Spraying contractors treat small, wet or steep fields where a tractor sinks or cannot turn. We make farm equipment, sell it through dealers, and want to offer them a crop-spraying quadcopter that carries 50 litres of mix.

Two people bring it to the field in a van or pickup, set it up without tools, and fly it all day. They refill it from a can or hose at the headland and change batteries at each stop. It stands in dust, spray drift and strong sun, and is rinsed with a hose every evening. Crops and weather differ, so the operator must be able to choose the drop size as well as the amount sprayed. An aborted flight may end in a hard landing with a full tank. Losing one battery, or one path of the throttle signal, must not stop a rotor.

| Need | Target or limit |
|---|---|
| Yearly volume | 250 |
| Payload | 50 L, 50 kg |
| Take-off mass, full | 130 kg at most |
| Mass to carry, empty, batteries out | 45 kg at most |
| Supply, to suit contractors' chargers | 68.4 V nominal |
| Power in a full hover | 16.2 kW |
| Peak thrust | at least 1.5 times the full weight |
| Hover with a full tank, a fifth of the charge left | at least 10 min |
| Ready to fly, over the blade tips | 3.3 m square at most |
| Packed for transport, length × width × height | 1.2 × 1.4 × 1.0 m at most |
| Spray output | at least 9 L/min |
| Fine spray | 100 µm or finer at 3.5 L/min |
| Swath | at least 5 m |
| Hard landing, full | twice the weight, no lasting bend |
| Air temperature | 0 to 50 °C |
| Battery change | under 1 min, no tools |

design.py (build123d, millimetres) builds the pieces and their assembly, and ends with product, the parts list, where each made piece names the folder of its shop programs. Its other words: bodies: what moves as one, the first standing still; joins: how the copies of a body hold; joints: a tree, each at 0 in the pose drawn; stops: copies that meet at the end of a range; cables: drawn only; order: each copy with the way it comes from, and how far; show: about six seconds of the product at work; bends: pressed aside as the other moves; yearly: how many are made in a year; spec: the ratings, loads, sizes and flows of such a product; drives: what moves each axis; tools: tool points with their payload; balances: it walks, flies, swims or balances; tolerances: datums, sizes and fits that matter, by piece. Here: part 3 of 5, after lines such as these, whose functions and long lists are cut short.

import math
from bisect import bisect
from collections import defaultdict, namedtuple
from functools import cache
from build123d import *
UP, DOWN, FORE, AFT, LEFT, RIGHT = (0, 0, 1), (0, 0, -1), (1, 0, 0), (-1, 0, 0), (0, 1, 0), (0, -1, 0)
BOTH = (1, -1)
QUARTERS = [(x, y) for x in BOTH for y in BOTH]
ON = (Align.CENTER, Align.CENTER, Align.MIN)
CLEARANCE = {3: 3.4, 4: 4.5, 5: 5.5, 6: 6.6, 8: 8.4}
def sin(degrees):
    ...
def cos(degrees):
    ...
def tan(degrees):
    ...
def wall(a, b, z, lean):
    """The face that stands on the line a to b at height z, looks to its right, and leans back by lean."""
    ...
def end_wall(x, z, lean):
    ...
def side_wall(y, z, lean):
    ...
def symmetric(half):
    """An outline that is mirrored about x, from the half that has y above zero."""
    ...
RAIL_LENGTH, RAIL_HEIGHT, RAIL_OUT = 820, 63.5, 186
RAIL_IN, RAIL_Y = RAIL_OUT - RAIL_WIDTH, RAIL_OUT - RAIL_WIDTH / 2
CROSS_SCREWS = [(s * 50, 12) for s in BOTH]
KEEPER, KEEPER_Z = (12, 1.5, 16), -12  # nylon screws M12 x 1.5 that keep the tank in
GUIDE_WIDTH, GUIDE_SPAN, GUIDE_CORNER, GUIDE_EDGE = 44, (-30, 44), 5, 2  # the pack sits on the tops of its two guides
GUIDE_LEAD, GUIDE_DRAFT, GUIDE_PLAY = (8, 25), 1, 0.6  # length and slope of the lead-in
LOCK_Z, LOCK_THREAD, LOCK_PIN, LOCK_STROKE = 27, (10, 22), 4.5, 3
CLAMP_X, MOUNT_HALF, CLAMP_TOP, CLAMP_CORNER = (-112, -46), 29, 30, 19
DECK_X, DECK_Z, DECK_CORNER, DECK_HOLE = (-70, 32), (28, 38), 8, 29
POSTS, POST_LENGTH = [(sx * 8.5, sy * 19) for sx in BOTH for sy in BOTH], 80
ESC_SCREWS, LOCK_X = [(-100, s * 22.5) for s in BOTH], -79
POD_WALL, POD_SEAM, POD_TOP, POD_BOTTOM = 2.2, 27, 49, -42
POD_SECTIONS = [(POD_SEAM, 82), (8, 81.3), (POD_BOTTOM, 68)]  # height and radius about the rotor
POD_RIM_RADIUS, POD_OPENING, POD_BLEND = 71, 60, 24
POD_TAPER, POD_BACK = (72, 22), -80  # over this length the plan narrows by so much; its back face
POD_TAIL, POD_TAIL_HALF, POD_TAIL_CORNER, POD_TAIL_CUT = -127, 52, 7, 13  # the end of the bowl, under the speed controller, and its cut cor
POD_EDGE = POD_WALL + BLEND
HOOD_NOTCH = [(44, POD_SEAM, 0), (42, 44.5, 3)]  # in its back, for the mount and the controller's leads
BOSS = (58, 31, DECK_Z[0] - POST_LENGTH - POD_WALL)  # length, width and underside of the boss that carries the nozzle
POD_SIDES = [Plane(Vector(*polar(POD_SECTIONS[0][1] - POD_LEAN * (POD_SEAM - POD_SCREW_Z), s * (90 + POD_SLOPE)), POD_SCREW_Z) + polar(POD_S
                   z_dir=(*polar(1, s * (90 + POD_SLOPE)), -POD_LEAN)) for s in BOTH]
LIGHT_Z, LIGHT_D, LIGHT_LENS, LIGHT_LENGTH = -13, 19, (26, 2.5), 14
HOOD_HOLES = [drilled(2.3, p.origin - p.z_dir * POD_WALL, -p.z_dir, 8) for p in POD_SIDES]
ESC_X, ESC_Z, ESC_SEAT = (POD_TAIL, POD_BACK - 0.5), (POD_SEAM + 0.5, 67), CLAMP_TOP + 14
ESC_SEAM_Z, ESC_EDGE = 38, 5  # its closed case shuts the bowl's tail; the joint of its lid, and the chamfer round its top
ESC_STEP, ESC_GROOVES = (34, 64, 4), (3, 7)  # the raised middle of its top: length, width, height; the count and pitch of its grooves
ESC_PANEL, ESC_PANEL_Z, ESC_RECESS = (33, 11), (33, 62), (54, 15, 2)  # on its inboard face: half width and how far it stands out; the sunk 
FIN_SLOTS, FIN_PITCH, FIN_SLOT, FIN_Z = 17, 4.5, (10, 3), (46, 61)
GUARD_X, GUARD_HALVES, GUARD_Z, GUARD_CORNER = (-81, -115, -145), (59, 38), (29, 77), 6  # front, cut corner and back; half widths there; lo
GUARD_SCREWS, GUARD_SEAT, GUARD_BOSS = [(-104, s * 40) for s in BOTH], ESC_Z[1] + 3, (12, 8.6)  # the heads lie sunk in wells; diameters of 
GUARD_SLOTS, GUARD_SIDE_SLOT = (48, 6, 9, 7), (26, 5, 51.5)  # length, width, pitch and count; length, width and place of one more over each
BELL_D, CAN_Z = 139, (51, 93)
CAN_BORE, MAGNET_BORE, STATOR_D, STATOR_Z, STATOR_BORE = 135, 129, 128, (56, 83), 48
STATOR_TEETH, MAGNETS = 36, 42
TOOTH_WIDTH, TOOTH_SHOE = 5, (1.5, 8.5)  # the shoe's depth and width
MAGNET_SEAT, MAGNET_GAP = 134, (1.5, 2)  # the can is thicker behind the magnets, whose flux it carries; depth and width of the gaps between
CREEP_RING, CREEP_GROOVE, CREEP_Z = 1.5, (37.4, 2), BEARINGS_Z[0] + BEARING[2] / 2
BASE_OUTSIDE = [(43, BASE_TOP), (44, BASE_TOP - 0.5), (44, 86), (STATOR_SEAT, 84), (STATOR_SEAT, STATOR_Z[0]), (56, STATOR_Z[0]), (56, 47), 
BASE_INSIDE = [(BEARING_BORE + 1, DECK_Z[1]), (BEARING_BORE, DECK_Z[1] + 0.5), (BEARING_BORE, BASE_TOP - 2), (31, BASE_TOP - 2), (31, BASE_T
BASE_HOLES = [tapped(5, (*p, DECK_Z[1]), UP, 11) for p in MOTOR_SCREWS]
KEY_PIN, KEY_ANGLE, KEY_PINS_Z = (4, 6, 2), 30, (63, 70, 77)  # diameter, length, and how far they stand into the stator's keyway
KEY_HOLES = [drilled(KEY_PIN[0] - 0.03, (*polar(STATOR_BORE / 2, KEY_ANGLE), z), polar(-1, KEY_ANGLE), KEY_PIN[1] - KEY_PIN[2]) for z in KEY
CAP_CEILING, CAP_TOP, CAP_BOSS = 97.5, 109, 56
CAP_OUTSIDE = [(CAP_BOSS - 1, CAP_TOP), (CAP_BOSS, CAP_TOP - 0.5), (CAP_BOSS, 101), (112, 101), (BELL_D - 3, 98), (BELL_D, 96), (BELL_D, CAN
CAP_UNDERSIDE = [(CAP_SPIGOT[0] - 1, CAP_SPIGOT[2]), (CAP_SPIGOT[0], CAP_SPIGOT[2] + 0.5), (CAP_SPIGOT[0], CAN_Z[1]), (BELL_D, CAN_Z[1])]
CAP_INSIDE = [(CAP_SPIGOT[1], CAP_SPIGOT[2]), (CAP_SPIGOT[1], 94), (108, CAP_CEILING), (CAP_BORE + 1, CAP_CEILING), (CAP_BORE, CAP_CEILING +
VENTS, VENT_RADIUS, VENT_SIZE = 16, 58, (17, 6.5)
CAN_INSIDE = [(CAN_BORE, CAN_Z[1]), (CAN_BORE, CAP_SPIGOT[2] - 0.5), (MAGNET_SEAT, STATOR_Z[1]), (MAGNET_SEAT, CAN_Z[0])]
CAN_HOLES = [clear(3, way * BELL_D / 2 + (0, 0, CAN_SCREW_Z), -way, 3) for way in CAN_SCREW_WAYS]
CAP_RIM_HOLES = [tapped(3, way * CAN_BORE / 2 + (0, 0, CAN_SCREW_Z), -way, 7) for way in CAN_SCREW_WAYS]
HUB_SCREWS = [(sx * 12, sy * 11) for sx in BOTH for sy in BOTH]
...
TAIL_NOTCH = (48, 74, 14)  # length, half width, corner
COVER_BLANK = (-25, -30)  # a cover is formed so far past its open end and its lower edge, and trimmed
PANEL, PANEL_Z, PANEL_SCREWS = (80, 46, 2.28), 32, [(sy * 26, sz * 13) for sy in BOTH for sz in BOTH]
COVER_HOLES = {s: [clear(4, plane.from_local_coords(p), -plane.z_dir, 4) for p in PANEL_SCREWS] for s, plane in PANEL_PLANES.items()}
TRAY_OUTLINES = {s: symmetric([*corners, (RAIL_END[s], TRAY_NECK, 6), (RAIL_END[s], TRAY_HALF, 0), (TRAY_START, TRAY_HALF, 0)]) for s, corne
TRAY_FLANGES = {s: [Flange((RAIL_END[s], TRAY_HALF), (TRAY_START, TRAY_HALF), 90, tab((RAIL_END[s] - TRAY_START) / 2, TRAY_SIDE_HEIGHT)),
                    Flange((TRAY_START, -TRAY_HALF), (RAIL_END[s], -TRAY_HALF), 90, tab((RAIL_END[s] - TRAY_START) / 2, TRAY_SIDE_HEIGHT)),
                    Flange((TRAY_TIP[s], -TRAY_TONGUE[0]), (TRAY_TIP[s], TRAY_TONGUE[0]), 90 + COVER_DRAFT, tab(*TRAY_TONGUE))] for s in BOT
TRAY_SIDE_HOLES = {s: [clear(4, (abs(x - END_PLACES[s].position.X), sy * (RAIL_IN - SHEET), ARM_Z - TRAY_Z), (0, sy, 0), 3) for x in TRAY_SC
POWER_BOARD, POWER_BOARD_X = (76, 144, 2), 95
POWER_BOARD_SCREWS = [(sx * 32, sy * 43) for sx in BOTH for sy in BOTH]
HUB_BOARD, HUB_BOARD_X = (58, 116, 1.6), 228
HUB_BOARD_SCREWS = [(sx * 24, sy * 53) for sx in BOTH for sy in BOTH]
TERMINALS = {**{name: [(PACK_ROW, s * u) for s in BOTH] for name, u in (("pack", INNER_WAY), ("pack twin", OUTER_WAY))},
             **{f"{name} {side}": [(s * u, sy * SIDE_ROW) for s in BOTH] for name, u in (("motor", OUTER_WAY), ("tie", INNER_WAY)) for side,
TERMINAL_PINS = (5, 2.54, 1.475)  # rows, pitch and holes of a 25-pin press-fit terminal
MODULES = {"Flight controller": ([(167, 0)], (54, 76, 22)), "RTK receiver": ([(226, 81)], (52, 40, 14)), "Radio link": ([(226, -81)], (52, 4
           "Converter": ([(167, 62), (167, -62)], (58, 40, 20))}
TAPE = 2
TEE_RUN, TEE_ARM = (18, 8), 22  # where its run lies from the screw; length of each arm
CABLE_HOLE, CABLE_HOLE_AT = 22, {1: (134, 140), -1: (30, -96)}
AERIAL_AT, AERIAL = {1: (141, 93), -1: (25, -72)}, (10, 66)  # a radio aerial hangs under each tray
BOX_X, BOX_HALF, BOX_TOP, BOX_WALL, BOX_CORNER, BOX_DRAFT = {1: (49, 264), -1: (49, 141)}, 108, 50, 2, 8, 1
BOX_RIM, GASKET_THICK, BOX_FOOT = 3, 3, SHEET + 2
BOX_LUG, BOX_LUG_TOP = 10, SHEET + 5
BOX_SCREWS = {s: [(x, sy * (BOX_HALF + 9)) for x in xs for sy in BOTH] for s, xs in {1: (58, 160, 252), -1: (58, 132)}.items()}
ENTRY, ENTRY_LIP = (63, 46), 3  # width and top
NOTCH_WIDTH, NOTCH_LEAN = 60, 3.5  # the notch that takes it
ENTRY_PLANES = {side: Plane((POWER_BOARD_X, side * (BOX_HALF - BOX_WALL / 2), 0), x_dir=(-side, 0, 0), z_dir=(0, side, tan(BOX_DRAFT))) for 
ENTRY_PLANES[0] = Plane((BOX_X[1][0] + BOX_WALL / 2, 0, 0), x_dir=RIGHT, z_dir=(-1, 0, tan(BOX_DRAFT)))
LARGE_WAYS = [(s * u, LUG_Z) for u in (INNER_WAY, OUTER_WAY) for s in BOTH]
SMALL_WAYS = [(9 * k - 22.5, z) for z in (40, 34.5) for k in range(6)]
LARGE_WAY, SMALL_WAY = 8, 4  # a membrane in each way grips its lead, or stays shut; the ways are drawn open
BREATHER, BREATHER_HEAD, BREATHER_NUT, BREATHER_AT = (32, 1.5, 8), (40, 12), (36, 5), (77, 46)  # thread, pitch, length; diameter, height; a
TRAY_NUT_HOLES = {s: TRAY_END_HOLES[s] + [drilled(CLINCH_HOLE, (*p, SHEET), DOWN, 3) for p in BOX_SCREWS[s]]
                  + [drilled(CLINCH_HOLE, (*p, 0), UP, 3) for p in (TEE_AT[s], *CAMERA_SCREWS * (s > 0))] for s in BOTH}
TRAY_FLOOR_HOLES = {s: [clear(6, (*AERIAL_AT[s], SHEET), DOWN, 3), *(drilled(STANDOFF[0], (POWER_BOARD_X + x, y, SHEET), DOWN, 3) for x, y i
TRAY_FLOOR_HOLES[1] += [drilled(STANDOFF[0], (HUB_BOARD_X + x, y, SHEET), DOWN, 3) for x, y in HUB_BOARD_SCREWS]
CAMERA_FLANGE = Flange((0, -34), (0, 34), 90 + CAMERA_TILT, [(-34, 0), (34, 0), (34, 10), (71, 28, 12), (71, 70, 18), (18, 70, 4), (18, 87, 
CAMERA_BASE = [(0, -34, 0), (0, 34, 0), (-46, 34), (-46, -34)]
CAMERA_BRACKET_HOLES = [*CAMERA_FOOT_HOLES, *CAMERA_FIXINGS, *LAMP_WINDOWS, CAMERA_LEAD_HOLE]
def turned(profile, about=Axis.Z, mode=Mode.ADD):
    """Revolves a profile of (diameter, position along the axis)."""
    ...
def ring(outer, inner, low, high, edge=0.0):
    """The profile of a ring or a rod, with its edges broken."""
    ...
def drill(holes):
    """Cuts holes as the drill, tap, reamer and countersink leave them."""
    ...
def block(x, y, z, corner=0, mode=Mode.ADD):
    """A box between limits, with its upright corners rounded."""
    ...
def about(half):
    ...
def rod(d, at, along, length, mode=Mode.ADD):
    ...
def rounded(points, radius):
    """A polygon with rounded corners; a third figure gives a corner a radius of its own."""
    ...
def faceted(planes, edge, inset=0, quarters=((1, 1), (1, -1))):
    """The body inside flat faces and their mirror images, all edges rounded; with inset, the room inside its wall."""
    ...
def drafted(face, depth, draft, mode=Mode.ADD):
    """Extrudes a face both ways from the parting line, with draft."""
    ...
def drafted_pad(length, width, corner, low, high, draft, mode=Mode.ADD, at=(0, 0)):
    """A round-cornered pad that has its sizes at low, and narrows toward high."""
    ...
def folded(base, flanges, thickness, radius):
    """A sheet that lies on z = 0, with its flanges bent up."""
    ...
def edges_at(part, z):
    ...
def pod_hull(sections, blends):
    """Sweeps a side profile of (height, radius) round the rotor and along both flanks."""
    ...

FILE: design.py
@cache
def hood_body(inset=0):
    with BuildPart() as body:
        add(pod_hull([(POD_SEAM, POD_SECTIONS[0][1] - 1.12 * inset), (POD_TOP - inset, POD_RIM_RADIUS - 0.62 * inset)], (0, 5 - inset)))
        split(bisect_by=wall((POD_BACK, 1), (POD_BACK, 0), POD_SEAM, 6).offset(-inset), keep=Keep.BOTTOM)
        split(bisect_by=Plane.XY.offset(POD_SEAM))
    return body.part


@cache
def hood_openings():
    with BuildPart() as openings:
        rod(2 * POD_OPENING, (0, 0, POD_TOP - POD_WALL - 1), UP, POD_WALL + 1)
        extrude(Plane.YZ.offset(POD_BACK) * rounded([*HOOD_NOTCH, *((-y, z, r) for y, z, r in reversed(HOOD_NOTCH))], 0), amount=3 * POD_WALL)
    return openings.part


@cache
def hood_tabs():
    with BuildPart() as tabs:
        for side in POD_SIDES:
            section = Plane(side.origin, x_dir=(side.z_dir.X, side.z_dir.Y, 0), z_dir=side.z_dir.cross(Vector(UP)))
            with BuildPart(mode=Mode.PRIVATE) as tab:
                extrude(section * rounded([(-2.5, -6), (-2, 8), (-1.2, 9), (-8.8, 24), (-8.3, -6)], 0), amount=8, both=True)
                extrude(Plane(side.origin + (0, 0, 25), x_dir=section.x_dir, z_dir=DOWN) * rounded(symmetric([(20, 3.5), (-20, 3.5)]), 0), amount=35, taper=1, mode=Mode.INTERSECT)
            add(tab.part)
    return tabs.part


@cache
def make_pod_hood():
    with BuildPart() as hood:
        add(hood_body())
        add(hood_body(POD_WALL), mode=Mode.SUBTRACT)
        add(hood_openings(), mode=Mode.SUBTRACT)
        add(hood_tabs())
        drill(HOOD_HOLES)
    return hood.part


@cache
def make_speed_controller():
    (back, front), (low, top), (half, proud), (length, width, rise) = ESC_X, ESC_Z, ESC_PANEL, ESC_STEP
    plan = rounded(symmetric([(front, POD_TAIL_HALF, 2), (back + POD_TAIL_CUT, POD_TAIL_HALF), (back, POD_TAIL_HALF - POD_TAIL_CUT)]), POD_TAIL_CORNER)
    middle, (grooves, pitch) = sum(ESC_X) / 2, ESC_GROOVES
    with BuildPart() as esc:
        extrude(Pos(0, 0, low) * plan, amount=top - ESC_EDGE - low)
        extrude(Pos(0, 0, top - ESC_EDGE) * rounded(symmetric([(front - 0.6, POD_TAIL_HALF - 0.6), (back + POD_TAIL_CUT + 0.6, POD_TAIL_HALF - 0.6), (back + 0.6, POD_TAIL_HALF - POD_TAIL_CUT - 0.6)]), 0),
                amount=ESC_EDGE, taper=42)
        with BuildSketch(Plane.XY.offset(ESC_SEAM_Z)):
            add(plan)
            add(offset(plan, -0.6, mode=Mode.PRIVATE), mode=Mode.SUBTRACT)
        extrude(amount=0.8, mode=Mode.SUBTRACT)
        bevelled(length, width, 5, (middle, 0), top, top + rise, 35)
        with Locations((middle, 0, top + rise)):
            with GridLocations(pitch, 0, grooves, 1):
                Box(2.5, width / 2, 2, mode=Mode.SUBTRACT)
        block((back - proud, back + 2), about(half), ESC_PANEL_Z)
        chamfer(esc.faces().sort_by(Axis.X)[0].edges(), 3)
        with Locations((back - proud, 0, sum(ESC_PANEL_Z) / 2)):
            Box(2 * ESC_RECESS[2], *ESC_RECESS[:2], mode=Mode.SUBTRACT)
        with Locations((front, 0, sum(FIN_Z) / 2)):
            with GridLocations(0, FIN_PITCH, 1, FIN_SLOTS):
                Box(2 * FIN_SLOT[0], FIN_SLOT[1], FIN_Z[1] - FIN_Z[0], mode=Mode.SUBTRACT)
        block((CLAMP_X[0] - 1, front), about(MOUNT_HALF + 0.5), (low, CLAMP_TOP), mode=Mode.SUBTRACT)
        for p in ESC_SCREWS:
            rod(CLEARANCE[4], (*p, CLAMP_TOP), UP, 30, Mode.SUBTRACT)
            rod(7.6, (*p, ESC_SEAT), UP, 30, Mode.SUBTRACT)
        for p in GUARD_SCREWS:
            rod(4, (*p, top), DOWN, 8, Mode.SUBTRACT)
    return esc.part


@cache
def guard_body(inset=0):
    (front, cut, back), (half, tail), (low, high) = GUARD_X, GUARD_HALVES, GUARD_Z
    plan = symmetric([(front + 3 * inset, half - inset), (cut + 0.3 * inset, half - inset), (back + inset, tail - inset / 2)])
    with BuildPart() as body:
        extrude(Pos(0, 0, low) * rounded(plan, GUARD_CORNER - inset), amount=high - inset - low, taper=1)
        fillet(edges_at(body, high - inset), POD_EDGE - inset)
    return body.part


@cache
def make_controller_guard():
    """Open below and toward the motor; its two bosses stand on the speed controller."""
    foot, top, (boss, well) = ESC_Z[1], GUARD_Z[1], GUARD_BOSS
    (length, width, pitch, count), (side_length, side_width, side) = GUARD_SLOTS, GUARD_SIDE_SLOT
    with BuildPart() as guard:
        add(guard_body())
        add(guard_body(POD_WALL), mode=Mode.SUBTRACT)
        with Locations(*[(*p, foot) for p in GUARD_SCREWS]):
            Cone(boss / 2, boss / 2 + 0.15, top - 1 - foot, align=ON)
        with Locations(*[(*p, GUARD_SEAT) for p in GUARD_SCREWS]):
            Cone(well / 2, well / 2 + 0.2, 10, align=ON, mode=Mode.SUBTRACT)
        for p in GUARD_SCREWS:
            rod(CLEARANCE[4], (*p, foot), UP, 4, Mode.SUBTRACT)
        with Locations((-112, 0, top)):
            with GridLocations(0, pitch, 1, count):
                Box(length, width, 3 * POD_WALL, mode=Mode.SUBTRACT)
        with Locations(*[(-99, s * side, top) for s in BOTH]):
            Box(side_length, side_width, 3 * POD_WALL, mode=Mode.SUBTRACT)
    return guard.part


@cache
def make_arm_light():
    d, height = LIGHT_LENS
    with BuildPart() as light:
        turned([(0, -LIGHT_LENGTH), (LIGHT_D - 2, -LIGHT_LENGTH), (LIGHT_D, 3 - LIGHT_LENGTH), (LIGHT_D, 0), (d, 0), (d - 2, height - 1), (LIGHT_D, height - 1), (LIGHT_D - 6, height), (0, height)])
    return light.part


@cache
def make_nozzle_post():
    with BuildPart() as post:
        with BuildSketch(Plane.XY.offset(BOSS[2] + POD_WALL)):
            RegularPolygon(3.5, 6, major_radius=False)
        extrude(amount=POST_LENGTH)
        rod(4, (0, 0, DECK_Z[0]), UP, 8)
        rod(4, (0, 0, BOSS[2] + POD_WALL), UP, 12, Mode.SUBTRACT)
    return post.part


# ---------------------------------------------------------------- Motor


@cache
def make_motor_base():
    with BuildPart() as base:
        turned(BASE_OUTSIDE + BASE_INSIDE)
        turned(ring(CREEP_GROOVE[0], 0, *(CREEP_Z + z for z in about(CREEP_GROOVE[1] / 2))), mode=Mode.SUBTRACT)
        drill(BASE_HOLES + KEY_HOLES)
    return base.part


@cache
def make_stator():
    low, high = STATOR_Z
    with BuildPart() as stator:
        with BuildSketch(Plane.XY.offset(low)):
            with PolarLocations(56, STATOR_TEETH):
                Rectangle(18, TOOTH_WIDTH)
            with PolarLocations(STATOR_D / 2, STATOR_TEETH):
                Rectangle(2 * TOOTH_SHOE[0], TOOTH_SHOE[1])
            Circle(STATOR_D / 2, mode=Mode.INTERSECT)
            Circle(49)
            with PolarLocations(36, 6):
                Circle(8, mode=Mode.SUBTRACT)
            Circle(STATOR_BORE / 2, mode=Mode.SUBTRACT)
            with PolarLocations(STATOR_BORE / 2, 1, KEY_ANGLE):
                Rectangle(2 * KEY_PIN[2] + 0.6, KEY_PIN[0] + 0.05, mode=Mode.SUBTRACT)
        extrude(amount=high - low)
        for z in (low - 6, high):
            turned(ring(122, 98, z, z + 6, 2))
    return stator.part


@cache
def make_magnet_ring():
    with BuildPart() as magnets:
        with BuildSketch(Plane.XY.offset(STATOR_Z[0] - 1)):
            Circle(MAGNET_SEAT / 2 - 0.03)
            Circle(MAGNET_BORE / 2, mode=Mode.SUBTRACT)
            with PolarLocations(MAGNET_BORE / 2, MAGNETS):
                Rectangle(2 * MAGNET_GAP[0], MAGNET_GAP[1], mode=Mode.SUBTRACT)
        extrude(amount=STATOR_Z[1] - STATOR_Z[0] + 1)
    return magnets.part

@cache
def make_rotor_can():
    with BuildPart() as can:
        turned(ring(BELL_D, CAN_BORE, *CAN_Z, 0.3)[1:-1] + CAN_INSIDE)
        drill(CAN_HOLES)
    return can.part


@cache
def make_rotor_cap():
    with BuildPart() as cap:
        turned(CAP_OUTSIDE + CAP_UNDERSIDE[-2::-1] + CAP_INSIDE)
        with BuildSketch(Plane.XY.offset(CAP_TOP)):
            with PolarLocations(VENT_RADIUS, VENTS):
                SlotOverall(*VENT_SIZE, rotation=90)
        extrude(amount=CAN_Z[1] - CAP_TOP, mode=Mode.SUBTRACT)
        drill(CAP_RIM_HOLES + CAP_HUB_HOLES)
    return cap.part


@cache
def make_motor_shaft():
    with BuildPart() as shaft:
        turned([(0, SHAFT_END), *SHAFT_PROFILE, (0, SHAFT_PROFILE[-1][1])])
        drill([SHAFT_HOLE])
    return shaft.part


@cache
def sleeve(outside, bore, length, edge=0.0):
    with BuildPart() as part:
        turned(ring(outside, bore, 0, length, edge))
    return part.part


def make_inner_spacer():
    return sleeve(*INNER_SPACER, 0.3)


def make_outer_spacer():
    return sleeve(*OUTER_SPACER, 0.3)


def make_cap_spacer():
    return sleeve(*CAP_SPACER, 0.3)


# ---------------------------------------------------------------- Propeller


@cache
def make_blade_hub():
    with BuildPart() as hub:
        with BuildSketch():
            SlotCenterToCenter(2 * PIVOT_X, EYE_D)
        extrude(amount=HUB_BAR)
        Box(2 * HUB_STOP, EYE_D, HUB_BLOCK, align=ON)
        Cylinder(HUB_RECESS[0] / 2, HUB_RECESS[1], align=ON, mode=Mode.SUBTRACT)
        with Locations(*[(*p, HUB_SEAT) for p in HUB_SCREWS]):
            Cylinder(HUB_COUNTERBORE / 2, HUB_BLOCK, align=ON, mode=Mode.SUBTRACT)
        drill(HUB_HOLES)
    return hub.part


@cache
def make_blade_strap():
    with BuildPart() as strap:
        with BuildSketch() as outline:
            with GridLocations(2 * PIVOT_X, 0, 2, 1):
                Circle(STRAP_END / 2)
            Rectangle(2 * PIVOT_X, STRAP_WAIST)
            fillet([v for v in outline.vertices() if abs(abs(v.Y) - STRAP_WAIST / 2) < 0.01], 15)
            with GridLocations(2 * PIVOT_X, 0, 2, 1):
                Circle(CLEARANCE[8] / 2, mode=Mode.SUBTRACT)
            SlotOverall(*STRAP_SLOT, mode=Mode.SUBTRACT)
        extrude(amount=STRAP_PLATE)
    return strap.part


def make_blade_bush():
    return sleeve(*BLADE_BUSH, 0.3)


def blade_row(x):
    """The blade's figures at x, on curves that pass through the rows without overshoot."""
    rates = [[(v - u) / (b[0] - a[0]) for u, v in zip(a, b)] for a, b in zip(BLADE_ROWS, BLADE_ROWS[1:])]
    slopes = [rates[0], *([2 * p * q / (p + q) if p * q > 0 else 0 for p, q in zip(a, b)] for a, b in zip(rates, rates[1:])), rates[-1]]
    k = min(bisect([row[0] for row in BLADE_ROWS], x), len(rates)) - 1
    step = BLADE_ROWS[k + 1][0] - BLADE_ROWS[k][0]
    t = (x - BLADE_ROWS[k][0]) / step
    return [(1 - t) ** 2 * ((1 + 2 * t) * a + t * step * p) + t * t * ((3 - 2 * t) * b + (t - 1) * step * q) for a, b, p, q in zip(BLADE_ROWS[k], BLADE_ROWS[k + 1], slopes[k], slopes[k + 1])]


def aerofoil(station):
    x, y0, z0, y1, z1, thickness, oval = blade_row(station)
    back, face = [], []
    for s in ((1 - cos(18 * k)) / 2 for k in range(11)):
        mean = Vector(x, y0 + (y1 - y0) * s, z0 + (z1 - z0) * s + (1 - oval) * 4 * BLADE_CAMBER * (y1 - y0) * s * (1 - s))
        half = thickness / 2 * (oval * (1 - abs(2 * s - 1) ** 3) ** 0.5 + (1 - oval) * 2.6 * s ** 0.5 * (1 - s))
        back.append(mean + (0, 0, half))
        face.append(mean - (0, 0, half + BLADE_EDGE * s ** 4))
    return Wire([*(Edge.make_spline(side, parameters=list(range(11))) for side in (back, face)), Edge.make_line(back[-1], face[-1])])


@cache
def make_blade_cw():
    with BuildPart() as blade:
        add(Solid.make_loft([aerofoil(x) for x in BLADE_STATIONS]))
        turned(EYE_PROFILE)
        Cylinder(EYE_BORE / 2, EYE_THICK, mode=Mode.SUBTRACT)
    return blade.part


@cache
def make_blade_ccw():
    with BuildPart() as blade:
        add(make_blade_cw())
        mirror(about=Plane.XZ, mode=Mode.REPLACE)
    return blade.part


# ---------------------------------------------------------------- Atomiser


@cache
def make_nozzle_stem():
    with BuildPart() as stem:
        turned([(STEM_BORE, STEM_TIP), *STEM_PROFILE, (STEM_BORE, BOSS[2])])
        turned(ring(STEM_D, STEM_GROOVE[0], *(STEM_GROOVE_Z + z for z in about(STEM_GROOVE[1] / 2))), mode=Mode.SUBTRACT)
        with Locations((0, 0, STEM_NECK_Z)):
            Torus((STEM_NECK + STEM_NECK_ROUND) / 2, STEM_NECK_ROUND / 2, mode=Mode.SUBTRACT)
        drill(STEM_HOLES)
    return stem.part


@cache
def make_atomiser_cone():
    with BuildPart() as cone:
        turned([(0, CONE_FLOOR), (STEM_SEAT, CONE_FLOOR), (STEM_SEAT, STEM_END - 0.4), (STEM_SEAT + 0.8, STEM_END), *CONE_PROFILE, *CONE_PILOT[-2::-1], (0, CONE_PILOT[0][1])])
        drill(CONE_HOLES + CONE_SCREW_HOLES + CONE_LOCK_HOLES)
    return cone.part


@cache
def make_atomiser_housing():
    with BuildPart() as housing:
        turned(HEAD_OUTSIDE + HEAD_UNDERSIDE + HEAD_INSIDE[-2::-1])
        drill([*HEAD_LONG_HOLES, *HEAD_MOTOR_HOLES, *HEAD_FLANGE_HOLES, HEAD_WEEP])
        rod(FEED_SEAL[0], (FEED_X, 0, HEAD_SEAM), DOWN, FEED_SEAL[1], Mode.SUBTRACT)
    return housing.part


@cache
def make_shroud():
    with BuildPart() as shroud:
        turned(SHROUD_OUTSIDE + SHROUD_INSIDE)
        drill(SHROUD_HOLES)
    return shroud.part


@cache
def make_spinner_case():
    with BuildPart() as case:
        turned([(0, -174), (23, -174), (24, -174.5), (24, HEAD_FLOOR[0]), (SPINNER_SHAFT + 0.06, HEAD_FLOOR[0]), (SPINNER_SHAFT + 0.06, -194), (14, -194), (14, -177), (0, -177)])
        for p in SPINNER_SCREWS:
            rod(3, (*p, HEAD_FLOOR[0]), UP, 5.5, Mode.SUBTRACT)
    return case.part


@cache
def make_spinner_rotor():
    with BuildPart() as rotor:
        turned([(0, -177.1), (13.4, -177.1), (13.4, -193.9), (SPINNER_SHAFT, -193.9), (SPINNER_SHAFT, DISC_HUB[0]), (SPINNER_END, DISC_HUB[0]), (SPINNER_END, DISC_HUB[1] - 6), (0, DISC_HUB[1] - 6)])
        block((SPINNER_FLAT, 3), about(3), (DISC_HUB[1] - 6, DISC_HUB[0]), mode=Mode.SUBTRACT)
    return rotor.part


def disc_bore():
    """Fits the end of the motor's shaft and its flat."""
    with BuildSketch() as bore:
        Circle((SPINNER_END + DISC_PLAY) / 2)
        split(bisect_by=Plane.YZ.offset(SPINNER_FLAT + DISC_PLAY), keep=Keep.BOTTOM)
    return bore.face()


@cache
def disc_hub_blank():
    d, width = DISC_HUB_GROOVE
    with BuildPart() as blank:
        turned(ring(DISC_HUB_D, 0, DISC_HUB[1], DISC_HUB[0]))
        turned(ring(DISC_HUB_D + 1, d, *(sum(DISC_HUB) / 2 + z for z in about(width / 2))), mode=Mode.SUBTRACT)
    return blank.part


@cache
def make_disc_hub():
    with BuildPart() as hub:
        add(disc_hub_blank())
        extrude(Pos(0, 0, DISC_HUB[1]) * disc_bore(), amount=DISC_HUB[0] - DISC_HUB[1], mode=Mode.SUBTRACT)
    return hub.part


@cache
def make_disc():
    top, bottom = DISC_Z
    with BuildPart() as disc:
        # The ring groove round the hub takes the feed, and the vanes carry it to the toothed rim.
        turned([(0, top), (DISC_BOSS - 0.4, top), (DISC_BOSS, DISC_PLANE + 0.5), (38, DISC_PLANE + 0.5), (46, DISC_PLANE + 2.4), (DISC_D - 6.2, DISC_PLANE + 2.4), (DISC_D - 6, DISC_PLANE),
                (47, DISC_PLANE), (39, bottom), (0, bottom)])
        with BuildSketch(Plane.XY.offset(DISC_PLANE)):
            with PolarLocations(DISC_D / 2 - 7, DISC_VANES):
                Rectangle(14, 1.8)
        extrude(amount=6, taper=1)
        add(disc_hub_blank(), mode=Mode.SUBTRACT)
    return disc.part


@cache
def make_check_valve():
    with BuildPart() as valve:
        turned([(3, -5), (5, -5), (5, 0), (7.5, 0), (7.5, 18), (5, 18), (5, 21), (6, 21), (5, 27), (3, 27)])
    return valve.part


# ---------------------------------------------------------------- Tank and lid


@cache
def tank_body(inset=0):
    half, width, eaves, top = SHOULDER
    corner = (half, width - SHOULDER_CORNER[1]), (half - SHOULDER_CORNER[0], width)
    shoulder = [end_wall(half, 0, 0), wall(*corner, 0, 0), side_wall(width, 0, 0), end_wall(half, eaves, ROOF_LEANS[0]), wall(*corner, eaves, ROOF_LEANS[1]), ROOF_SIDE, Plane.XY.offset(top), -Plane.XY]
    belly = [end_wall(BELLY_HALF, 0, 0), wall((BELLY_HALF, BELLY_WIDTH - BELLY_CORNER[1]), (BELLY_HALF - BELLY_CORNER[0], BELLY_WIDTH), 0, 0), side_wall(BELLY_WIDTH, 0, 0),
             end_wall(SUMP_HALF, BELLY_BOTTOM, FLOOR_SLOPE - 90), Plane((0, BELLY_WIDTH, CHINE_Z), z_dir=(tan(CHINE_SLOPES[0]), tan(CHINE_SLOPES[1]), -1)),
             Plane.XY.offset(eaves / 2), -Plane.XY.offset(BELLY_BOTTOM)]
    floor = BELLY_WIDTH - SCOOP_DEPTH
    with BuildPart() as body:
        add(faceted(shoulder, TANK_EDGE, inset, QUARTERS))
        add(faceted(belly, BELLY_EDGE, inset, QUARTERS))
        fillet(body.edges(Select.NEW), 3 + inset)
        block(about(NECK[0] / 2 - inset), about(NECK[1] / 2 - inset), (eaves + 20, NECK_TOP - inset), NECK[2] - inset)
        fillet(body.edges(Select.NEW), 5 + inset)
        fillet(edges_at(body, NECK_TOP - inset), 6 - inset)
        for z in SCOOP_ROWS:
            scoop = [Plane((0, floor, z), z_dir=RIGHT), Plane((0, width, z), z_dir=LEFT), Plane((SCOOP_START, floor, z), z_dir=(-1, -1, 0)), Plane((2 * half, 0, z), z_dir=FORE),
                     Plane((0, floor, z + SCOOP_HALF), z_dir=(0, -1, 1)), Plane((0, floor, z - SCOOP_HALF), z_dir=(0, -1, -1))]
            add([faceted(scoop, 8, -inset, [quarter]) for quarter in QUARTERS], mode=Mode.SUBTRACT)
        length, height, back = METER_BAY
        bay = [Plane((0, back, 0), z_dir=RIGHT), side_wall(width, 0, 0), Plane((length, back, 0), z_dir=(2, -1, 0)), *(Plane((0, back, METER_Z + s * height), z_dir=(0, -1, 2 * s)) for s in BOTH)]
        add(faceted(bay, 3, -inset, [(1, 1), (-1, 1)]), mode=Mode.SUBTRACT)
        fillet(body.edges(Select.NEW), 4 - inset)
        groove = [Plane((KEEPER_FLOOR, 0, 0), z_dir=AFT), end_wall(2 * half, 0, 0), -Plane.XY.offset(KEEPER_LEDGE), Plane((KEEPER_FLOOR, 0, KEEPER_LEDGE + KEEPER[0] + 3), z_dir=(-1, 0, 1)),
                  Plane.XY.offset(KEEPER_LEDGE + 3 * KEEPER[0]), side_wall(width, 0, 0)]
        add([faceted(groove, 2, -inset, [(s, 1), (s, -1)]) for s in BOTH], mode=Mode.SUBTRACT)
        fillet(body.edges(Select.NEW), 4 - inset)
        for z in () if inset else TANK_TICKS:
            block([TICK_X + x for x in about(TICK[0] / 2)], (-width, TICK[2] - width + max(0, z - eaves) * tan(ROOF_LEANS[2])), [z + h for h in about(TICK[1] / 2)], mode=Mode.SUBTRACT)
    return body.part


@cache
def make_tank():
    with BuildPart() as tank:
        add(tank_body())
        add(tank_body(TANK_WALL), mode=Mode.SUBTRACT)
        block(about(FILL_OPENING[0] / 2), about(FILL_OPENING[1] / 2), (NECK_TOP - 5, NECK_TOP), FILL_OPENING[2], Mode.SUBTRACT)
        drill(TANK_PORTS)
    return tank.part


def ear(x, z, y, web, parting):
    """A hinge ear at y: a round end about (x, z) and its web, with draft from the parting."""
    with BuildSketch() as side:
        with Locations((x, z)):
            Circle(EAR_RADIUS)
        add(rounded(web, 0))
    with BuildPart() as lobe:
        drafted(Pos(x, y, parting) * rounded(symmetric([(20, EAR_THICK / 2), (-20, EAR_THICK / 2)]), 0), 16, 0.7)
        extrude(Plane.XZ.offset(-y) * side.face(), amount=EAR_THICK, both=True, mode=Mode.INTERSECT)
    return lobe.part


@cache
def collar_room():
    with BuildPart() as room:
        drafted_pad(NECK[0] + 0.6, NECK[1] + 0.6, NECK[2] + 0.3, COLLAR_SKIRT, 0, 1)
        block(about(FILL_OPENING[0] / 2), about(FILL_OPENING[1] / 2), (0, COLLAR_TOP), FILL_OPENING[2])
    return room.part


def seal_outline(grip=0):
    length, width, corner = LID_SEAL
    with BuildSketch() as outline:
        for inset, mode in ((grip, Mode.ADD), (LID_SEAL_WIDTH - grip, Mode.SUBTRACT)):
            RectangleRounded(length - 2 * inset, width - 2 * inset, corner - inset, mode=mode)
    return outline.face()


@cache
def collar_moulding():
    with BuildPart() as collar:
        drafted_pad(*COLLAR, COLLAR_SKIRT, COLLAR_TOP, 1)
        for x, z, y, side in COLLAR_EARS:
            root, tip = math.copysign(COLLAR[0] / 2 - 1, x), x + math.copysign(EAR_RADIUS, x)
            add(ear(x, z, y, [(root, COLLAR_SKIRT), (tip + math.copysign(0.2, x), COLLAR_SKIRT), (tip, z), (x, z), (x, COLLAR_TOP), (root, COLLAR_TOP)], COLLAR_SKIRT))
        extrude(Pos(0, 0, LID_GROOVE_Z) * seal_outline(0.3), amount=LID_SEAL_THICK, mode=Mode.SUBTRACT)
        add(collar_room(), mode=Mode.SUBTRACT)
    return collar.part


@cache
def make_collar():
    with BuildPart() as collar:
        add(collar_moulding())
        drill(COLLAR_HOLES)
    return collar.part


@cache
def lid_body(inset=0):
    with BuildPart() as body:
        drafted_pad(LID[0] - 2 * inset, LID[1] - 2 * inset, LID[2] - inset, LID_Z[0], LID_Z[1] - inset, 2)
        fillet(edges_at(body, LID_Z[1] - inset), LID_EDGE - inset)
    return body.part


@cache
def lid_rib():
    length, width, corner = LID_SEAL
    with BuildPart() as rib:
        drafted_pad(length - 6.8, width - 6.8, corner - 3.4, LID_Z[1] - 1, LID_RIB_Z, 1)
        drafted_pad(length - 10.8, width - 10.8, corner - 5.4, LID_RIB_Z, LID_Z[1] - 1, 1, Mode.SUBTRACT)
    return rib.part


@cache
def lid_moulding():
    (x, z), root = LID_HINGE, 1.5 - LID[0] / 2
    with BuildPart() as lid:
        add(lid_body())
        for y in LID_HINGES_Y:
            for s in BOTH:
                add(ear(x, z, y + s * LID_EAR_Y, [(root, z), (x, z), (x, z + EAR_RADIUS), (root, z + EAR_RADIUS + 2)], z))
        drafted_pad(2 * (LID_TAB[0] - LID[0] / 2), 2 * CATCH_HALF - 4, 1, LID_Z[0], LID_TAB[1], 1, at=(LID[0] / 2, 0))
        with BuildSketch(Plane.XZ):
            with Locations((sum(BEAD_X) / 2, LID_TAB[1])):
                Trapezoid(BEAD_X[1] - BEAD_X[0], CATCH_BEAD, 50, align=(Align.CENTER, Align.MIN))
        extrude(amount=CATCH_HALF - 4, both=True)
        add(lid_body(LID_WALL), mode=Mode.SUBTRACT)
        add(lid_rib())
    return lid.part


@cache
def make_lid():
    with BuildPart() as lid:
        add(lid_moulding())
        drill([*LID_HOLES, VENT_HOLE])
    return lid.part


@cache
def make_lid_catch():
    """The origin is on its pin; the ramp on its hook draws the lid down on the seal, and snaps in behind the ridge on the lid's tab."""
    reach, behind = LID_TAB[1] - CATCH_PIVOT[1], BEAD_X[0] - CATCH_PIVOT[0] - 0.2
    with BuildPart() as catch:
        with BuildSketch(Plane.XZ):
            Circle(3.6)
            add(rounded([(0, -3.4, 0), (6.5, -1.4, 3), (6.5, reach + 1), (12, reach + 7), (10, reach + 9), (5.2, reach + 3.8), (-7.5, reach + 3.8, 0.6), (-7.5, reach + 2.4, 0.6), (-3.5, reach, 3),
                         (behind, reach, 0), (behind + CATCH_BEAD, reach + CATCH_BEAD + 0.2, 0), (3.5, reach + CATCH_BEAD + 0.2, 0.5), (3.5, 0, 0), (0, 0, 0)], 1))
            Circle(1.65, mode=Mode.SUBTRACT)
        extrude(amount=CATCH_HALF, both=True)
    return catch.part


@cache
def make_lid_seal():
    with BuildPart() as seal:
        extrude(seal_outline(), amount=LID_SEAL_THICK)
    return seal.part


@cache
def make_fill_sieve():
    length, width, corner = FILL_OPENING
    with BuildPart() as sieve:
        block(about(length / 2 + 4), about(width / 2 + 4), (0, 1.5), corner + 4)
        drafted_pad(length - 1, width - 1, corner, 0, -SIEVE_DEPTH, 3)
        drafted_pad(length - 3, width - 3, corner - 1, 1.5, 1 - SIEVE_DEPTH, 3, Mode.SUBTRACT)
        with Locations((0, 0, -SIEVE_DEPTH)):
            with GridLocations(0, 24, 1, 8):
                Box(80, 14, 4, mode=Mode.SUBTRACT)
    return sieve.part


@cache
def make_tank_insert():
    d, height, depth = TANK_BOSS
    with BuildPart() as insert:
        turned([(0, 0), (d + 4, 0), (d + 4, 2), (d, 3), (d - 1, height), (5, height), (5, height - depth), (0, height - depth)])
    return insert.part


def make_tank_keeper():
    return set_screw(KEEPER[0], KEEPER[2])


@cache
def weld_neck(d, _, bore, length):
    with BuildPart() as neck:
        turned([(bore, 0), (d + 2 * WELD_FLANGE, 0), (d + 2 * WELD_FLANGE, -WELD_FLANGE), (d, -WELD_FLANGE), (d, 1 - length), (d - 2, -length), (bore, -length)])
    return neck.part


def screw_cap(neck, cap):
    """A fluted cap whose floor shuts on the end of a neck."""
    (thread, _, _, length), (d, underside) = neck, cap
    turned([(0, -length), (thread, -length), (thread, -WELD_FLANGE - 2), (d, -WELD_FLANGE - 2), (d, 1 - underside), (d - 2, -underside), (0, -underside)])
    with PolarLocations(d / 2 + 1, 12):
        Cylinder(2, 2 * underside, mode=Mode.SUBTRACT)


def make_outlet_neck():
    return weld_neck(*OUTLET_NECK)


def make_drain_neck():
    return weld_neck(*TANK_DRAIN)


@cache
def make_drain_cap():
    with BuildPart() as cap:
        screw_cap(TANK_DRAIN, TANK_DRAIN_CAP)
    return cap.part


@cache
def make_outlet():
    mouth, stub, underside, centre = STRAINER_THREAD[2] - OUTLET_NECK[3], STRAINER_THREAD[0], -OUTLET_CAP[1], (0, 0, OUTLET_BALL_Z)
    with BuildPart() as outlet:
        screw_cap(OUTLET_NECK, OUTLET_CAP)
        turned([(0, mouth), (stub, mouth), (stub, underside), (22, underside), (22, underside - 4), (OUTLET_STUB, OUTLET_BALL_Z + 10), (OUTLET_STUB, OUTLET_BALL_Z), (0, OUTLET_BALL_Z)])
        with Locations(centre):
            Sphere(OUTLET_BALL / 2)
        rod(PORT_D, centre, LEFT, OUTLET_REACH)
        rod(OUTLET_BORE, (0, 0, mouth), DOWN, mouth - OUTLET_BALL_Z + 2, Mode.SUBTRACT)
        rod(OUTLET_BORE - 0.5, centre, LEFT, OUTLET_REACH, Mode.SUBTRACT)
        rod(SUCTION_D, (0, OUTLET_REACH, OUTLET_BALL_Z), RIGHT, PORT_DEPTH, Mode.SUBTRACT)
    return outlet.part


@cache
def make_suction_branch():
    """The origin is at the mouth of the port that its stem is pushed into."""
    fork = BRANCH_LENGTH / 2
    with BuildPart() as branch:
        rod(SUCTION_D, (0, 0, -PORT_DEPTH), UP, PORT_DEPTH + fork / 2)
        with BuildSketch(Plane.XY.offset(fork / 3)):
            SlotCenterToCenter(BRANCH_PITCH, PORT_D)
        extrude(amount=BRANCH_LENGTH - fork / 3)
        with BuildSketch(Plane.XY.offset(fork / 2)):
            SlotCenterToCenter(BRANCH_PITCH, OUTLET_BORE)
        extrude(amount=fork / 2, mode=Mode.SUBTRACT)
        rod(OUTLET_BORE - 0.5, (0, 0, -PORT_DEPTH), UP, PORT_DEPTH + fork, Mode.SUBTRACT)
        for x in about(BRANCH_PITCH / 2):
            rod(OUTLET_BORE - 0.5, (x, 0, fork), UP, fork, Mode.SUBTRACT)
            rod(SUCTION_D, (x, 0, BRANCH_LENGTH), DOWN, PORT_DEPTH, Mode.SUBTRACT)
    return branch.part


@cache
def make_strainer():
    (d, _, foot), top = STRAINER_THREAD, STRAINER_HEIGHT
    with BuildPart() as strainer:
        turned([(d, 0), (STRAINER_D, 0), (STRAINER_D, top), (0, top), (0, top - 2), (STRAINER_D - 4, top - 2), (STRAINER_D - 4, foot), (d, foot)])
        with Locations((0, 0, foot)):
            with PolarLocations(STRAINER_D / 2 - 1, 8):
                Box(5, 4.5, top - foot - 4, align=ON, mode=Mode.SUBTRACT)
    return strainer.part


@cache
def make_pump_body():
    with BuildPart() as pump:
        block((6, 37), about(30), (-55, 4), 4)
        block((30, 122), about(39), (-3, 0), 6)
        block((37, 129), about(17), (-12, 0))
        turned([(0, 37), (50, 37), (50, 76), (46, 76), (46, 120), (48, 120), (48, 129), (0, 129)], PUMP_AXIS)
        turned([(0, 26), (22, 26), (22, 104), (6.1, 104), (6.1, 129), (0, 129)], PUMP_AXIS, Mode.SUBTRACT)
        for s in BOTH:
            for (x, y, z), d in zip(PUMP_PORTS, (SUCTION_D, HOSE_D)):
                rod(PORT_D, (x, s * y, z), (0, -s, 0), 5)
                rod(d, (x, s * y, z), (0, -s, 0), PORT_DEPTH, Mode.SUBTRACT)
        for p in PUMP_SCREWS:
            rod(CLEARANCE[5], (*p, 0), DOWN, 3, Mode.SUBTRACT)
    return pump.part


@cache
def make_pump_rotor():
    with BuildPart() as rotor:
        turned([(0, 26.1), (8, 26.1), (8, 44), (21.9, 44), (21.9, 103.9), (6, 103.9), (6, 128), (0, 128)], PUMP_AXIS)
        rod(16, PUMP_AXIS.position + (29, 0, 2), FORE, 9)
    return rotor.part


@cache
def make_flow_meter():
    with BuildPart() as meter:
        block(about(44), about(9), (0, 3), 4)
        block(about(27), about(22), (0, 26), 5)
        for x in (-14, 14):
            rod(12, (x, -32, 13), LEFT, 64)
            rod(HOSE_D, (x, -32, 13), LEFT, 64, Mode.SUBTRACT)
        for x in METER_SCREWS:
            rod(CLEARANCE[5], (x, 0, 0), UP, 3, Mode.SUBTRACT)
    return meter.part


@cache
def make_level_switch():
    with BuildPart() as switch:
        turned([(0, 12), (10, 12), (10, 4), (18, 4), (18, 0), (12, 0), (12, -10), (9, -10), (9, -LEVEL_PRISM), (0, -LEVEL_PRISM - 5)])
    return switch.part


@cache
def make_vent():
    """The origin is on top of the lid; its lip snaps through the lid from below."""
    d = VENT_HOLE.d
    with BuildPart() as vent:
        turned([(3, 0.8), (d, 0.8), (d + 1.2, 0), (d, 0), (d, -LID_WALL), (16, -LID_WALL), (16, -LID_WALL - 4), (3, -LID_WALL - 4)])
    return vent.part


@cache
def make_tank_nut():
    with BuildPart() as nut:
        with BuildSketch():
            RegularPolygon(8.5, 6, major_radius=False)
            Circle(6, mode=Mode.SUBTRACT)
        extrude(amount=5)
    return nut.part


@cache
def make_hose_tee():
    x, z = TEE_RUN
    with BuildPart() as tee:
        block((-6, x - 4), about(6), (0, 4), 3)
        for d, mode in ((14, Mode.ADD), (8, Mode.SUBTRACT)):
            rod(d, (x, -TEE_ARM, z), LEFT, 2 * TEE_ARM, mode)
            rod(d - 0.5, (x, 0, z), UP, TEE_ARM, mode)
        rod(CLEARANCE[4], (0, 0, 0), UP, 4, Mode.SUBTRACT)
    return tee.part


# ---------------------------------------------------------------- Packs


@cache
def pack_groove():
    """It runs down over a guide, ends in a seat that lies on the guide's top, and has a dimple for the lock's pin."""
    (flare, rise), half, side, low = GROOVE_MOUTH, GUIDE_WIDTH / 2, PACK_TOP[1] / 2, PACK_Z[0]
    seat = [(y, GUIDE_SPAN[1] - (RAIL_IN - y) * tan(GUIDE_DRAFT)) for y in (side - GROOVE_TOP_DEPTH, GROOVE_FLOOR)]
    section = [(side, low), (side, PACK_TOP_Z - 5), (side - GROOVE_TOP_DEPTH, PACK_TOP_Z - 7), *seat, (GROOVE_FLOOR, low + rise), (GROOVE_FLOOR - flare - 1, low)]
    face = [(half + flare, low), (half, low + rise), (half, PACK_TOP_Z)]
    with BuildPart() as groove:
        extrude(Plane.YZ * rounded(section, 0), amount=half + flare, both=True)
        extrude(Plane.XZ * rounded([*face, *((-x, z) for x, z in reversed(face))], 0), amount=side, both=True, mode=Mode.INTERSECT)
        with Locations(Plane((0, GROOVE_FLOOR, LOCK_Z), z_dir=RIGHT)):
            Cone(DIMPLE / 2, 0.5, DIMPLE / 2 - 0.5, align=ON)
    return groove.part


def bevelled(length, width, corner, at, low, high, lean):
    """A pad with cut corners, whose sides lean in toward high."""
    outline = symmetric([(length / 2, width / 2 - corner), (length / 2 - corner, width / 2), (corner - length / 2, width / 2), (-length / 2, width / 2 - corner)])
    extrude(Pos(*at, low) * rounded(outline, 0), amount=abs(high - low), dir=(0, 0, high - low), taper=lean)

@cache
def pack_handle():
    (foot, top), (ear, thick) = HANDLE_HALVES, HANDLE_EAR
    outside = [(foot + 8, PACK_DECK, 0), (top, HANDLE_TOP, 40)]
    inside = [(top - 1.5, HANDLE_TOP - HANDLE_THICK, 40 - HANDLE_THICK), (foot - 5, PACK_DECK, 0)]
    arch = [*outside, *((-y, z, r) for y, z, r in [*reversed(outside), *reversed(inside)]), *inside]
    with BuildPart() as handle:
        extrude(Plane.YZ * rounded(arch, 0), amount=HANDLE_WIDTH / 2, both=True)
        for sx, sy in QUARTERS:
            rod(ear, (sx * HANDLE_WIDTH / 2, sy * foot, PACK_DECK + 2), (sx, 0, 0), thick)
    return handle.part


@cache
def make_pack():
    (low, high), (foot, rise), (reach, wide), (step, inset) = PACK_Z, PACK_FOOT, PACK_HEAD, PACK_HEAD_STEP
    half, width = PACK[0] / 2, PACK[1] / 2
    with BuildPart() as pack:
        block(about(PACK_TOP[0] / 2), about(PACK_TOP[1] / 2), (high, PACK_TOP_Z), 7)
        chamfer(edges_at(pack, PACK_TOP_Z), PACK_TOP_EDGE)
        block(about(PACK_CAP[0] / 2), about(PACK_CAP[1] / 2), (PACK_TOP_Z - PACK_TOP_EDGE, PACK_DECK), 6)
        block(about(half), about(width), (PACK_SOLE_Z + PACK_SEAM, high), 5)
        block(about(half - PACK_SEAM), about(width - PACK_SEAM), (PACK_SOLE_Z, high), 5 - PACK_SEAM)
        block(about(half), about(width), (low, PACK_SOLE_Z), 5)
        with Locations((half, 0, -70)):
            with GridLocations(0, 24, 1, 10):
                Box(3, 8, 200, mode=Mode.SUBTRACT)
        for sx, sy in QUARTERS:
            bevelled(foot, foot, 4, (sx * (half - 2 - foot / 2), sy * (width - 2 - foot / 2)), low, low - rise, 50)
        extrude(Plane.XZ * rounded([(-half, PACK_DECK - PACK_CAP_EDGE), (2 * PACK_CAP_EDGE - half, PACK_DECK), (-half, PACK_DECK)], 0), amount=HANDLE_HALVES[0] - 16, both=True, mode=Mode.SUBTRACT)
        for s in BOTH:
            bevelled(PACK_CAP[0] - 1, PACK_BUMPER, 14, (0, s * PACK_BUMPER_Y), PACK_DECK, PACK_BUMPER_TOP, PACK_BUMPER_LEAN)
            bevelled(PACK_PAD[0], PACK_BUMPER - 5, 1, (0, s * (PACK_BUMPER_Y + 2)), PACK_DECK, PACK_BUMPER_TOP + PACK_PAD[1], PACK_BUMPER_LEAN - 7)
            add(Rot(0, 0, 90 - 90 * s) * pack_groove(), mode=Mode.SUBTRACT)
        with Locations((0, 0, PACK_DECK)):
            with GridLocations(*PACK_CAP_SCREWS, 2, 2):
                with Locations((0, 0, -3)):
                    Cylinder(4, PACK_BUMPER_TOP - PACK_DECK + 3, align=ON, mode=Mode.SUBTRACT)
                    Cylinder(2.8, 3, align=ON)
        add(Pos(HANDLE_X, 0) * pack_handle())
        head = [(reach, wide - PACK_HEAD_CORNER), (reach - PACK_HEAD_CORNER, wide), (half - 1, wide, 0)]
        extrude(Pos(0, 0, PACK_HEAD_Z[0]) * rounded(symmetric(head), 4), amount=step - PACK_HEAD_Z[0])
        extrude(Pos(0, 0, step) * rounded(symmetric([(x - inset, y - inset, *r) for x, y, *r in head]), 4), amount=PACK_HEAD_Z[1] - step, taper=10)
        bevelled(*PACK_PANEL, 7, (PACK_PANEL_X, 0), PACK_DECK, PACK_PANEL_TOP, 40)
        with Locations((PACK_PANEL_X, 0, PACK_PANEL_TOP)):
            with Locations((0, -PACK_PANEL[1] / 4)):
                Cylinder(6, 2, mode=Mode.SUBTRACT)
                Cylinder(5, 2)
            with Locations((0, PACK_PANEL[1] / 8)):
                with GridLocations(0, 11, 1, PACK_LAMPS):
                    Box(4, 9, 2, mode=Mode.SUBTRACT)
        block(PACK_BLADE[0], about(PACK_BLADE[1]), (PACK_HEAD_Z[0] - PACK_BLADE[2], PACK_HEAD_Z[0]))
    return pack.part


@cache
def make_pack_socket():
    (length, half, low), ((near, far), wide, deep) = PACK_SOCKET, PACK_BLADE
    with BuildPart() as socket:
        block((BAY_END, BAY_END + length), about(half), (low, SOCKET_TOP), 4)
        block((near - SOCKET_FLOAT, far + SOCKET_FLOAT), about(wide + SOCKET_FLOAT), (SOCKET_TOP - deep, SOCKET_TOP), mode=Mode.SUBTRACT)
        chamfer(socket.faces().sort_by(Axis.Z)[-1].inner_wires()[0].edges(), SOCKET_FUNNEL)
        for y, z in CROSS_SCREWS:
            rod(5, (BAY_END, y, z), FORE, 12, Mode.SUBTRACT)
    return socket.part


# ---------------------------------------------------------------- Covers and trays


def skirt(plan, height, inset):
    """The drafted sides of a cover, run on past its open end and its lower edge."""
    start, low = COVER_BLANK
    with BuildPart() as sides:
        with BuildSketch(Plane.XY.offset(low)):
            add(rounded(symmetric([*plan, (start, plan[-1][1], 22)]), 0))
            offset(amount=-low * tan(COVER_DRAFT) - inset / cos(COVER_DRAFT))
        extrude(amount=height - low, taper=COVER_DRAFT)
    return sides.part


def bonnet(inset):
    """The nose's stepped section, carried level over the electrics and then down the slope."""
    start, low = COVER_BLANK
    lead, fall, bend = NOSE_BEND * tan(NOSE_SLOPE / 2), Vector(cos(NOSE_SLOPE), 0, -sin(NOSE_SLOPE)), NOSE_BEND - inset
    crest = Vector(NOSE_BREAK - lead, 0, 0)
    foot = crest + (bend * sin(NOSE_SLOPE), 0, bend * (cos(NOSE_SLOPE) - 1))
    half = [*NOSE_SECTION, (NOSE_SECTION[-1][0], 2 * low, 0)]
    with BuildPart() as roof:
        with BuildLine() as path:
            Line((2 * start, 0, 0), crest)
            TangentArc(crest, foot, tangent=FORE)
            Line(foot, foot + fall * NOSE_PLAN[0][0] / 2)
        with BuildSketch(Plane.YZ.offset(2 * start)):
            add(rounded([*half, *((-y, z, r) for y, z, r in reversed(half))], 0))
            if inset:
                offset(amount=-inset)
        sweep(path=path.wire(), normal=FORE)
    return roof.part


@cache
def nose_body(inset=0):
    with BuildPart() as body:
        add(skirt(NOSE_PLAN, NOSE_SECTION[0][1] + COVER_EDGE, inset))
        add(bonnet(inset * NOSE_ROOF), mode=Mode.INTERSECT)
        walls = [face for face in body.faces() if abs(face.normal_at().Z - sin(COVER_DRAFT)) < 0.01]
        fillet([edge for face in walls for edge in face.edges() if edge.bounding_box().min.Z > 0], COVER_EDGE - inset)
    return body.part


@cache
def tail_body(inset=0):
    with BuildPart() as body:
        add(skirt(TAIL_PLAN, TAIL_TOP - inset, inset))
        fillet(edges_at(body, TAIL_TOP - inset), TAIL_EDGE - inset)
    return body.part


def trim_cover(end, start, bottom):
    split(bisect_by=Plane.XY.offset(bottom))
    split(bisect_by=Plane.YZ.offset(start))
    block((0, RAIL_END[end] + COVER_GAP), about(2 * RAIL_OUT), (-50, COVER_SILL), mode=Mode.SUBTRACT)
    drill(COVER_HOLES[end])


@cache
def make_nose_cover():
    with BuildPart() as cover:
        add(nose_body())
        add(nose_body(COVER_WALL), mode=Mode.SUBTRACT)
        trim_cover(1, NOSE_START, NOSE_BOTTOM)
    return cover.part


@cache
def make_tail_cover():
    length, half, corner = TAIL_NOTCH
    with BuildPart() as cover:
        add(tail_body())
        add(tail_body(COVER_WALL), mode=Mode.SUBTRACT)
        trim_cover(-1, TAIL_START, TAIL_BOTTOM)
        block(about(length), about(half), (0, TAIL_TOP + 1), corner, Mode.SUBTRACT)
    return cover.part


@cache
def make_end_panel():
    with BuildPart() as panel:
        with BuildSketch():
            RectangleRounded(*PANEL[:2], 8)
            with Locations(*PANEL_SCREWS):
                Circle(CLEARANCE[4] / 2, mode=Mode.SUBTRACT)
        extrude(amount=PANEL[2])
    return panel.part


def tray_floor(end):
    with BuildSketch() as floor:
        add(rounded(TRAY_OUTLINES[end], 0))
        with Locations(CABLE_HOLE_AT[end]):
            Circle(CABLE_HOLE / 2, mode=Mode.SUBTRACT)
    return floor.face()


def tray(end):
    with BuildPart() as part:
        folded(tray_floor(end), TRAY_FLANGES[end], SHEET, BEND_RADIUS)
        drill(TRAY_FLOOR_HOLES[end] + TRAY_SIDE_HOLES[end] + TRAY_NUT_HOLES[end])
    return part.part


@cache
def make_nose_tray():
    return tray(1)


@cache
def make_tail_tray():
    return tray(-1)


@cache
def make_grommet():
    with BuildPart() as grommet:
        turned([(CABLE_HOLE - 4, -2), (CABLE_HOLE + 5, -2), (CABLE_HOLE + 5, 0), (CABLE_HOLE, 0), (CABLE_HOLE, SHEET), (CABLE_HOLE + 5, SHEET), (CABLE_HOLE + 5, SHEET + 2), (CABLE_HOLE - 4, SHEET + 2)])
    return grommet.part


# ---------------------------------------------------------------- Electrics


def box_plan(end, inset, z, mode=Mode.ADD):
    block((BOX_X[end][0] + inset, BOX_X[end][1] - inset), about(BOX_HALF - inset), z, BOX_CORNER - inset, mode)


@cache
def box_body(end, inset=0):
    near, far = BOX_X[end]
    with BuildPart() as body:
        drafted_pad(far - near - 2 * inset, 2 * (BOX_HALF - inset), BOX_CORNER - inset, 0, BOX_TOP - inset, BOX_DRAFT, at=((near + far) / 2, 0))
        fillet(edges_at(body, BOX_TOP - inset), 2 * BOX_WALL - inset)
        split(bisect_by=Plane.XY.offset(BOX_FOOT))
    return body.part


def entry_notch(low):
    with BuildSketch() as notch:
        with Locations((0, low)):
            Trapezoid(NOTCH_WIDTH - 2 * low * tan(NOTCH_LEAN), ENTRY[1] - ENTRY_LIP - low, 90 - NOTCH_LEAN, align=(Align.CENTER, Align.MIN))
    return notch.face()


def electrics_box(end):
    with BuildPart() as box:
        box_plan(end, -BOX_RIM, (BOX_FOOT, BOX_FOOT + BOX_WALL))
        with Locations(*ENTRY_PLANES.values()):
            Box(ENTRY[0] + 0.6, 2 * ENTRY[1], 4 * BOX_RIM, mode=Mode.SUBTRACT)
        add(box_body(end))
        for x, y in BOX_SCREWS[end]:
            block((x - BOX_LUG / 2, x + BOX_LUG / 2), sorted((math.copysign(BOX_HALF - 1, y), y)), (BOX_FOOT, BOX_LUG_TOP))
            rod(BOX_LUG, (x, y, SHEET), UP, BOX_LUG_TOP - SHEET)
            rod(CLEARANCE[4], (x, y, SHEET), UP, BOX_LUG_TOP, Mode.SUBTRACT)
        add(box_body(end, BOX_WALL), mode=Mode.SUBTRACT)
        rod(BREATHER[0] + 0.3, (*BREATHER_AT, BOX_TOP), DOWN, BOX_WALL, Mode.SUBTRACT)
        for plane in ENTRY_PLANES.values():
            extrude(plane * entry_notch(0), amount=BOX_WALL, both=True, mode=Mode.SUBTRACT)
    return box.part


@cache
def make_nose_box():
    return electrics_box(1)


@cache
def make_tail_box():
    return electrics_box(-1)


def box_gasket(end):
    with BuildPart() as gasket:
        box_plan(end, -BOX_RIM, (0, GASKET_THICK))
        box_plan(end, BOX_WALL, (0, GASKET_THICK), Mode.SUBTRACT)
    return gasket.part


@cache
def make_nose_gasket():
    return box_gasket(1)


@cache
def make_tail_gasket():
    return box_gasket(-1)


@cache
def make_cable_entry():
    """x runs along the box's wall, y up from the tray's underside, z outward from the middle of the wall."""
    half, top = ENTRY[0] / 2, ENTRY[1]
    with BuildPart() as entry:
        extrude(entry_notch(BOX_FOOT), amount=BOX_WALL / 2, both=True)
        for s in BOTH:
            block(about(half), (BOX_FOOT, top), sorted((s * BOX_WALL / 2, s * (BOX_WALL / 2 + ENTRY_LIP))))
        for d, ways in ((LARGE_WAY, LARGE_WAYS), (SMALL_WAY, SMALL_WAYS)):
            with Locations(*ways):
                Cylinder(d / 2, BOX_WALL + 2 * ENTRY_LIP, mode=Mode.SUBTRACT)
    return entry.part


@cache
def make_box_breather():
    """Air passes the slots under its cap, and a membrane that isn't drawn"""
    (d, _, length), (head, height) = BREATHER, BREATHER_HEAD
    with BuildPart() as breather:
        turned([(d - 6, -length), (d, -length), (d, 0), (head, 0), (head, height - 2), (head - 4, height), (0, height), (0, height - 2), (d - 6, height - 2)])
        with Locations((0, 0, height / 2)):
            with PolarLocations(d / 2, 6):
                Box(d / 2, 8, 3, mode=Mode.SUBTRACT)
    return breather.part


@cache
def make_breather_nut():
    with BuildPart() as nut:
        hexagon(*BREATHER_NUT)
        Cylinder(BREATHER[0] / 2, BREATHER_NUT[1], align=ON, mode=Mode.SUBTRACT)
    return nut.part


@cache
def make_radio_aerial():
    d, length = AERIAL
    with BuildPart() as aerial:
        turned([(0, 7), (6, 7), (6, 0), (d + 3, 0), (d + 3, -8), (d, -10), (d, -length), (0, -length)])
        fillet(edges_at(aerial, -length), 3)
    return aerial.part


def bare_board(size, screws):
    with BuildPart() as board:
        with BuildSketch():
            RectangleRounded(*size[:2], 3)
            with Locations(*screws):
                Circle(1.6, mode=Mode.SUBTRACT)
        extrude(amount=size[2])
    return board.part


@cache
def make_power_board():
    rows, pitch, hole = TERMINAL_PINS
    with BuildPart() as board:
        add(bare_board(POWER_BOARD, POWER_BOARD_SCREWS))
        with Locations(*(at for pair in TERMINALS.values() for at in pair)):
            with GridLocations(pitch, pitch, rows, rows):
                Cylinder(hole / 2, POWER_BOARD[2], align=ON, mode=Mode.SUBTRACT)
    return board.part


@cache
def make_hub_board():
    return bare_board(HUB_BOARD, HUB_BOARD_SCREWS)


@cache
def module(name):
    """A cased module on its own pad of damping tape, with a row of sockets on top."""
    length, width, height = MODULES[name][1]
    with BuildPart() as case:
        block(about(length / 2), about(width / 2), (TAPE, TAPE + height), 4)
        chamfer(edges_at(case, TAPE + height), 1.5)
        block(about(length / 2 - 4), about(width / 2 - 4), (0, TAPE))
        with Locations((0, 0, TAPE + height)):
            with GridLocations(0, 12, 1, 3):
                Box(5, 9, 8, mode=Mode.SUBTRACT)
    return case.part


@cache
def make_camera_bracket():
    with BuildPart() as bracket:
        folded(rounded(CAMERA_BASE, 5), [CAMERA_FLANGE], SHEET, BEND_RADIUS)
        drill(CAMERA_BRACKET_HOLES)
    return bracket.part
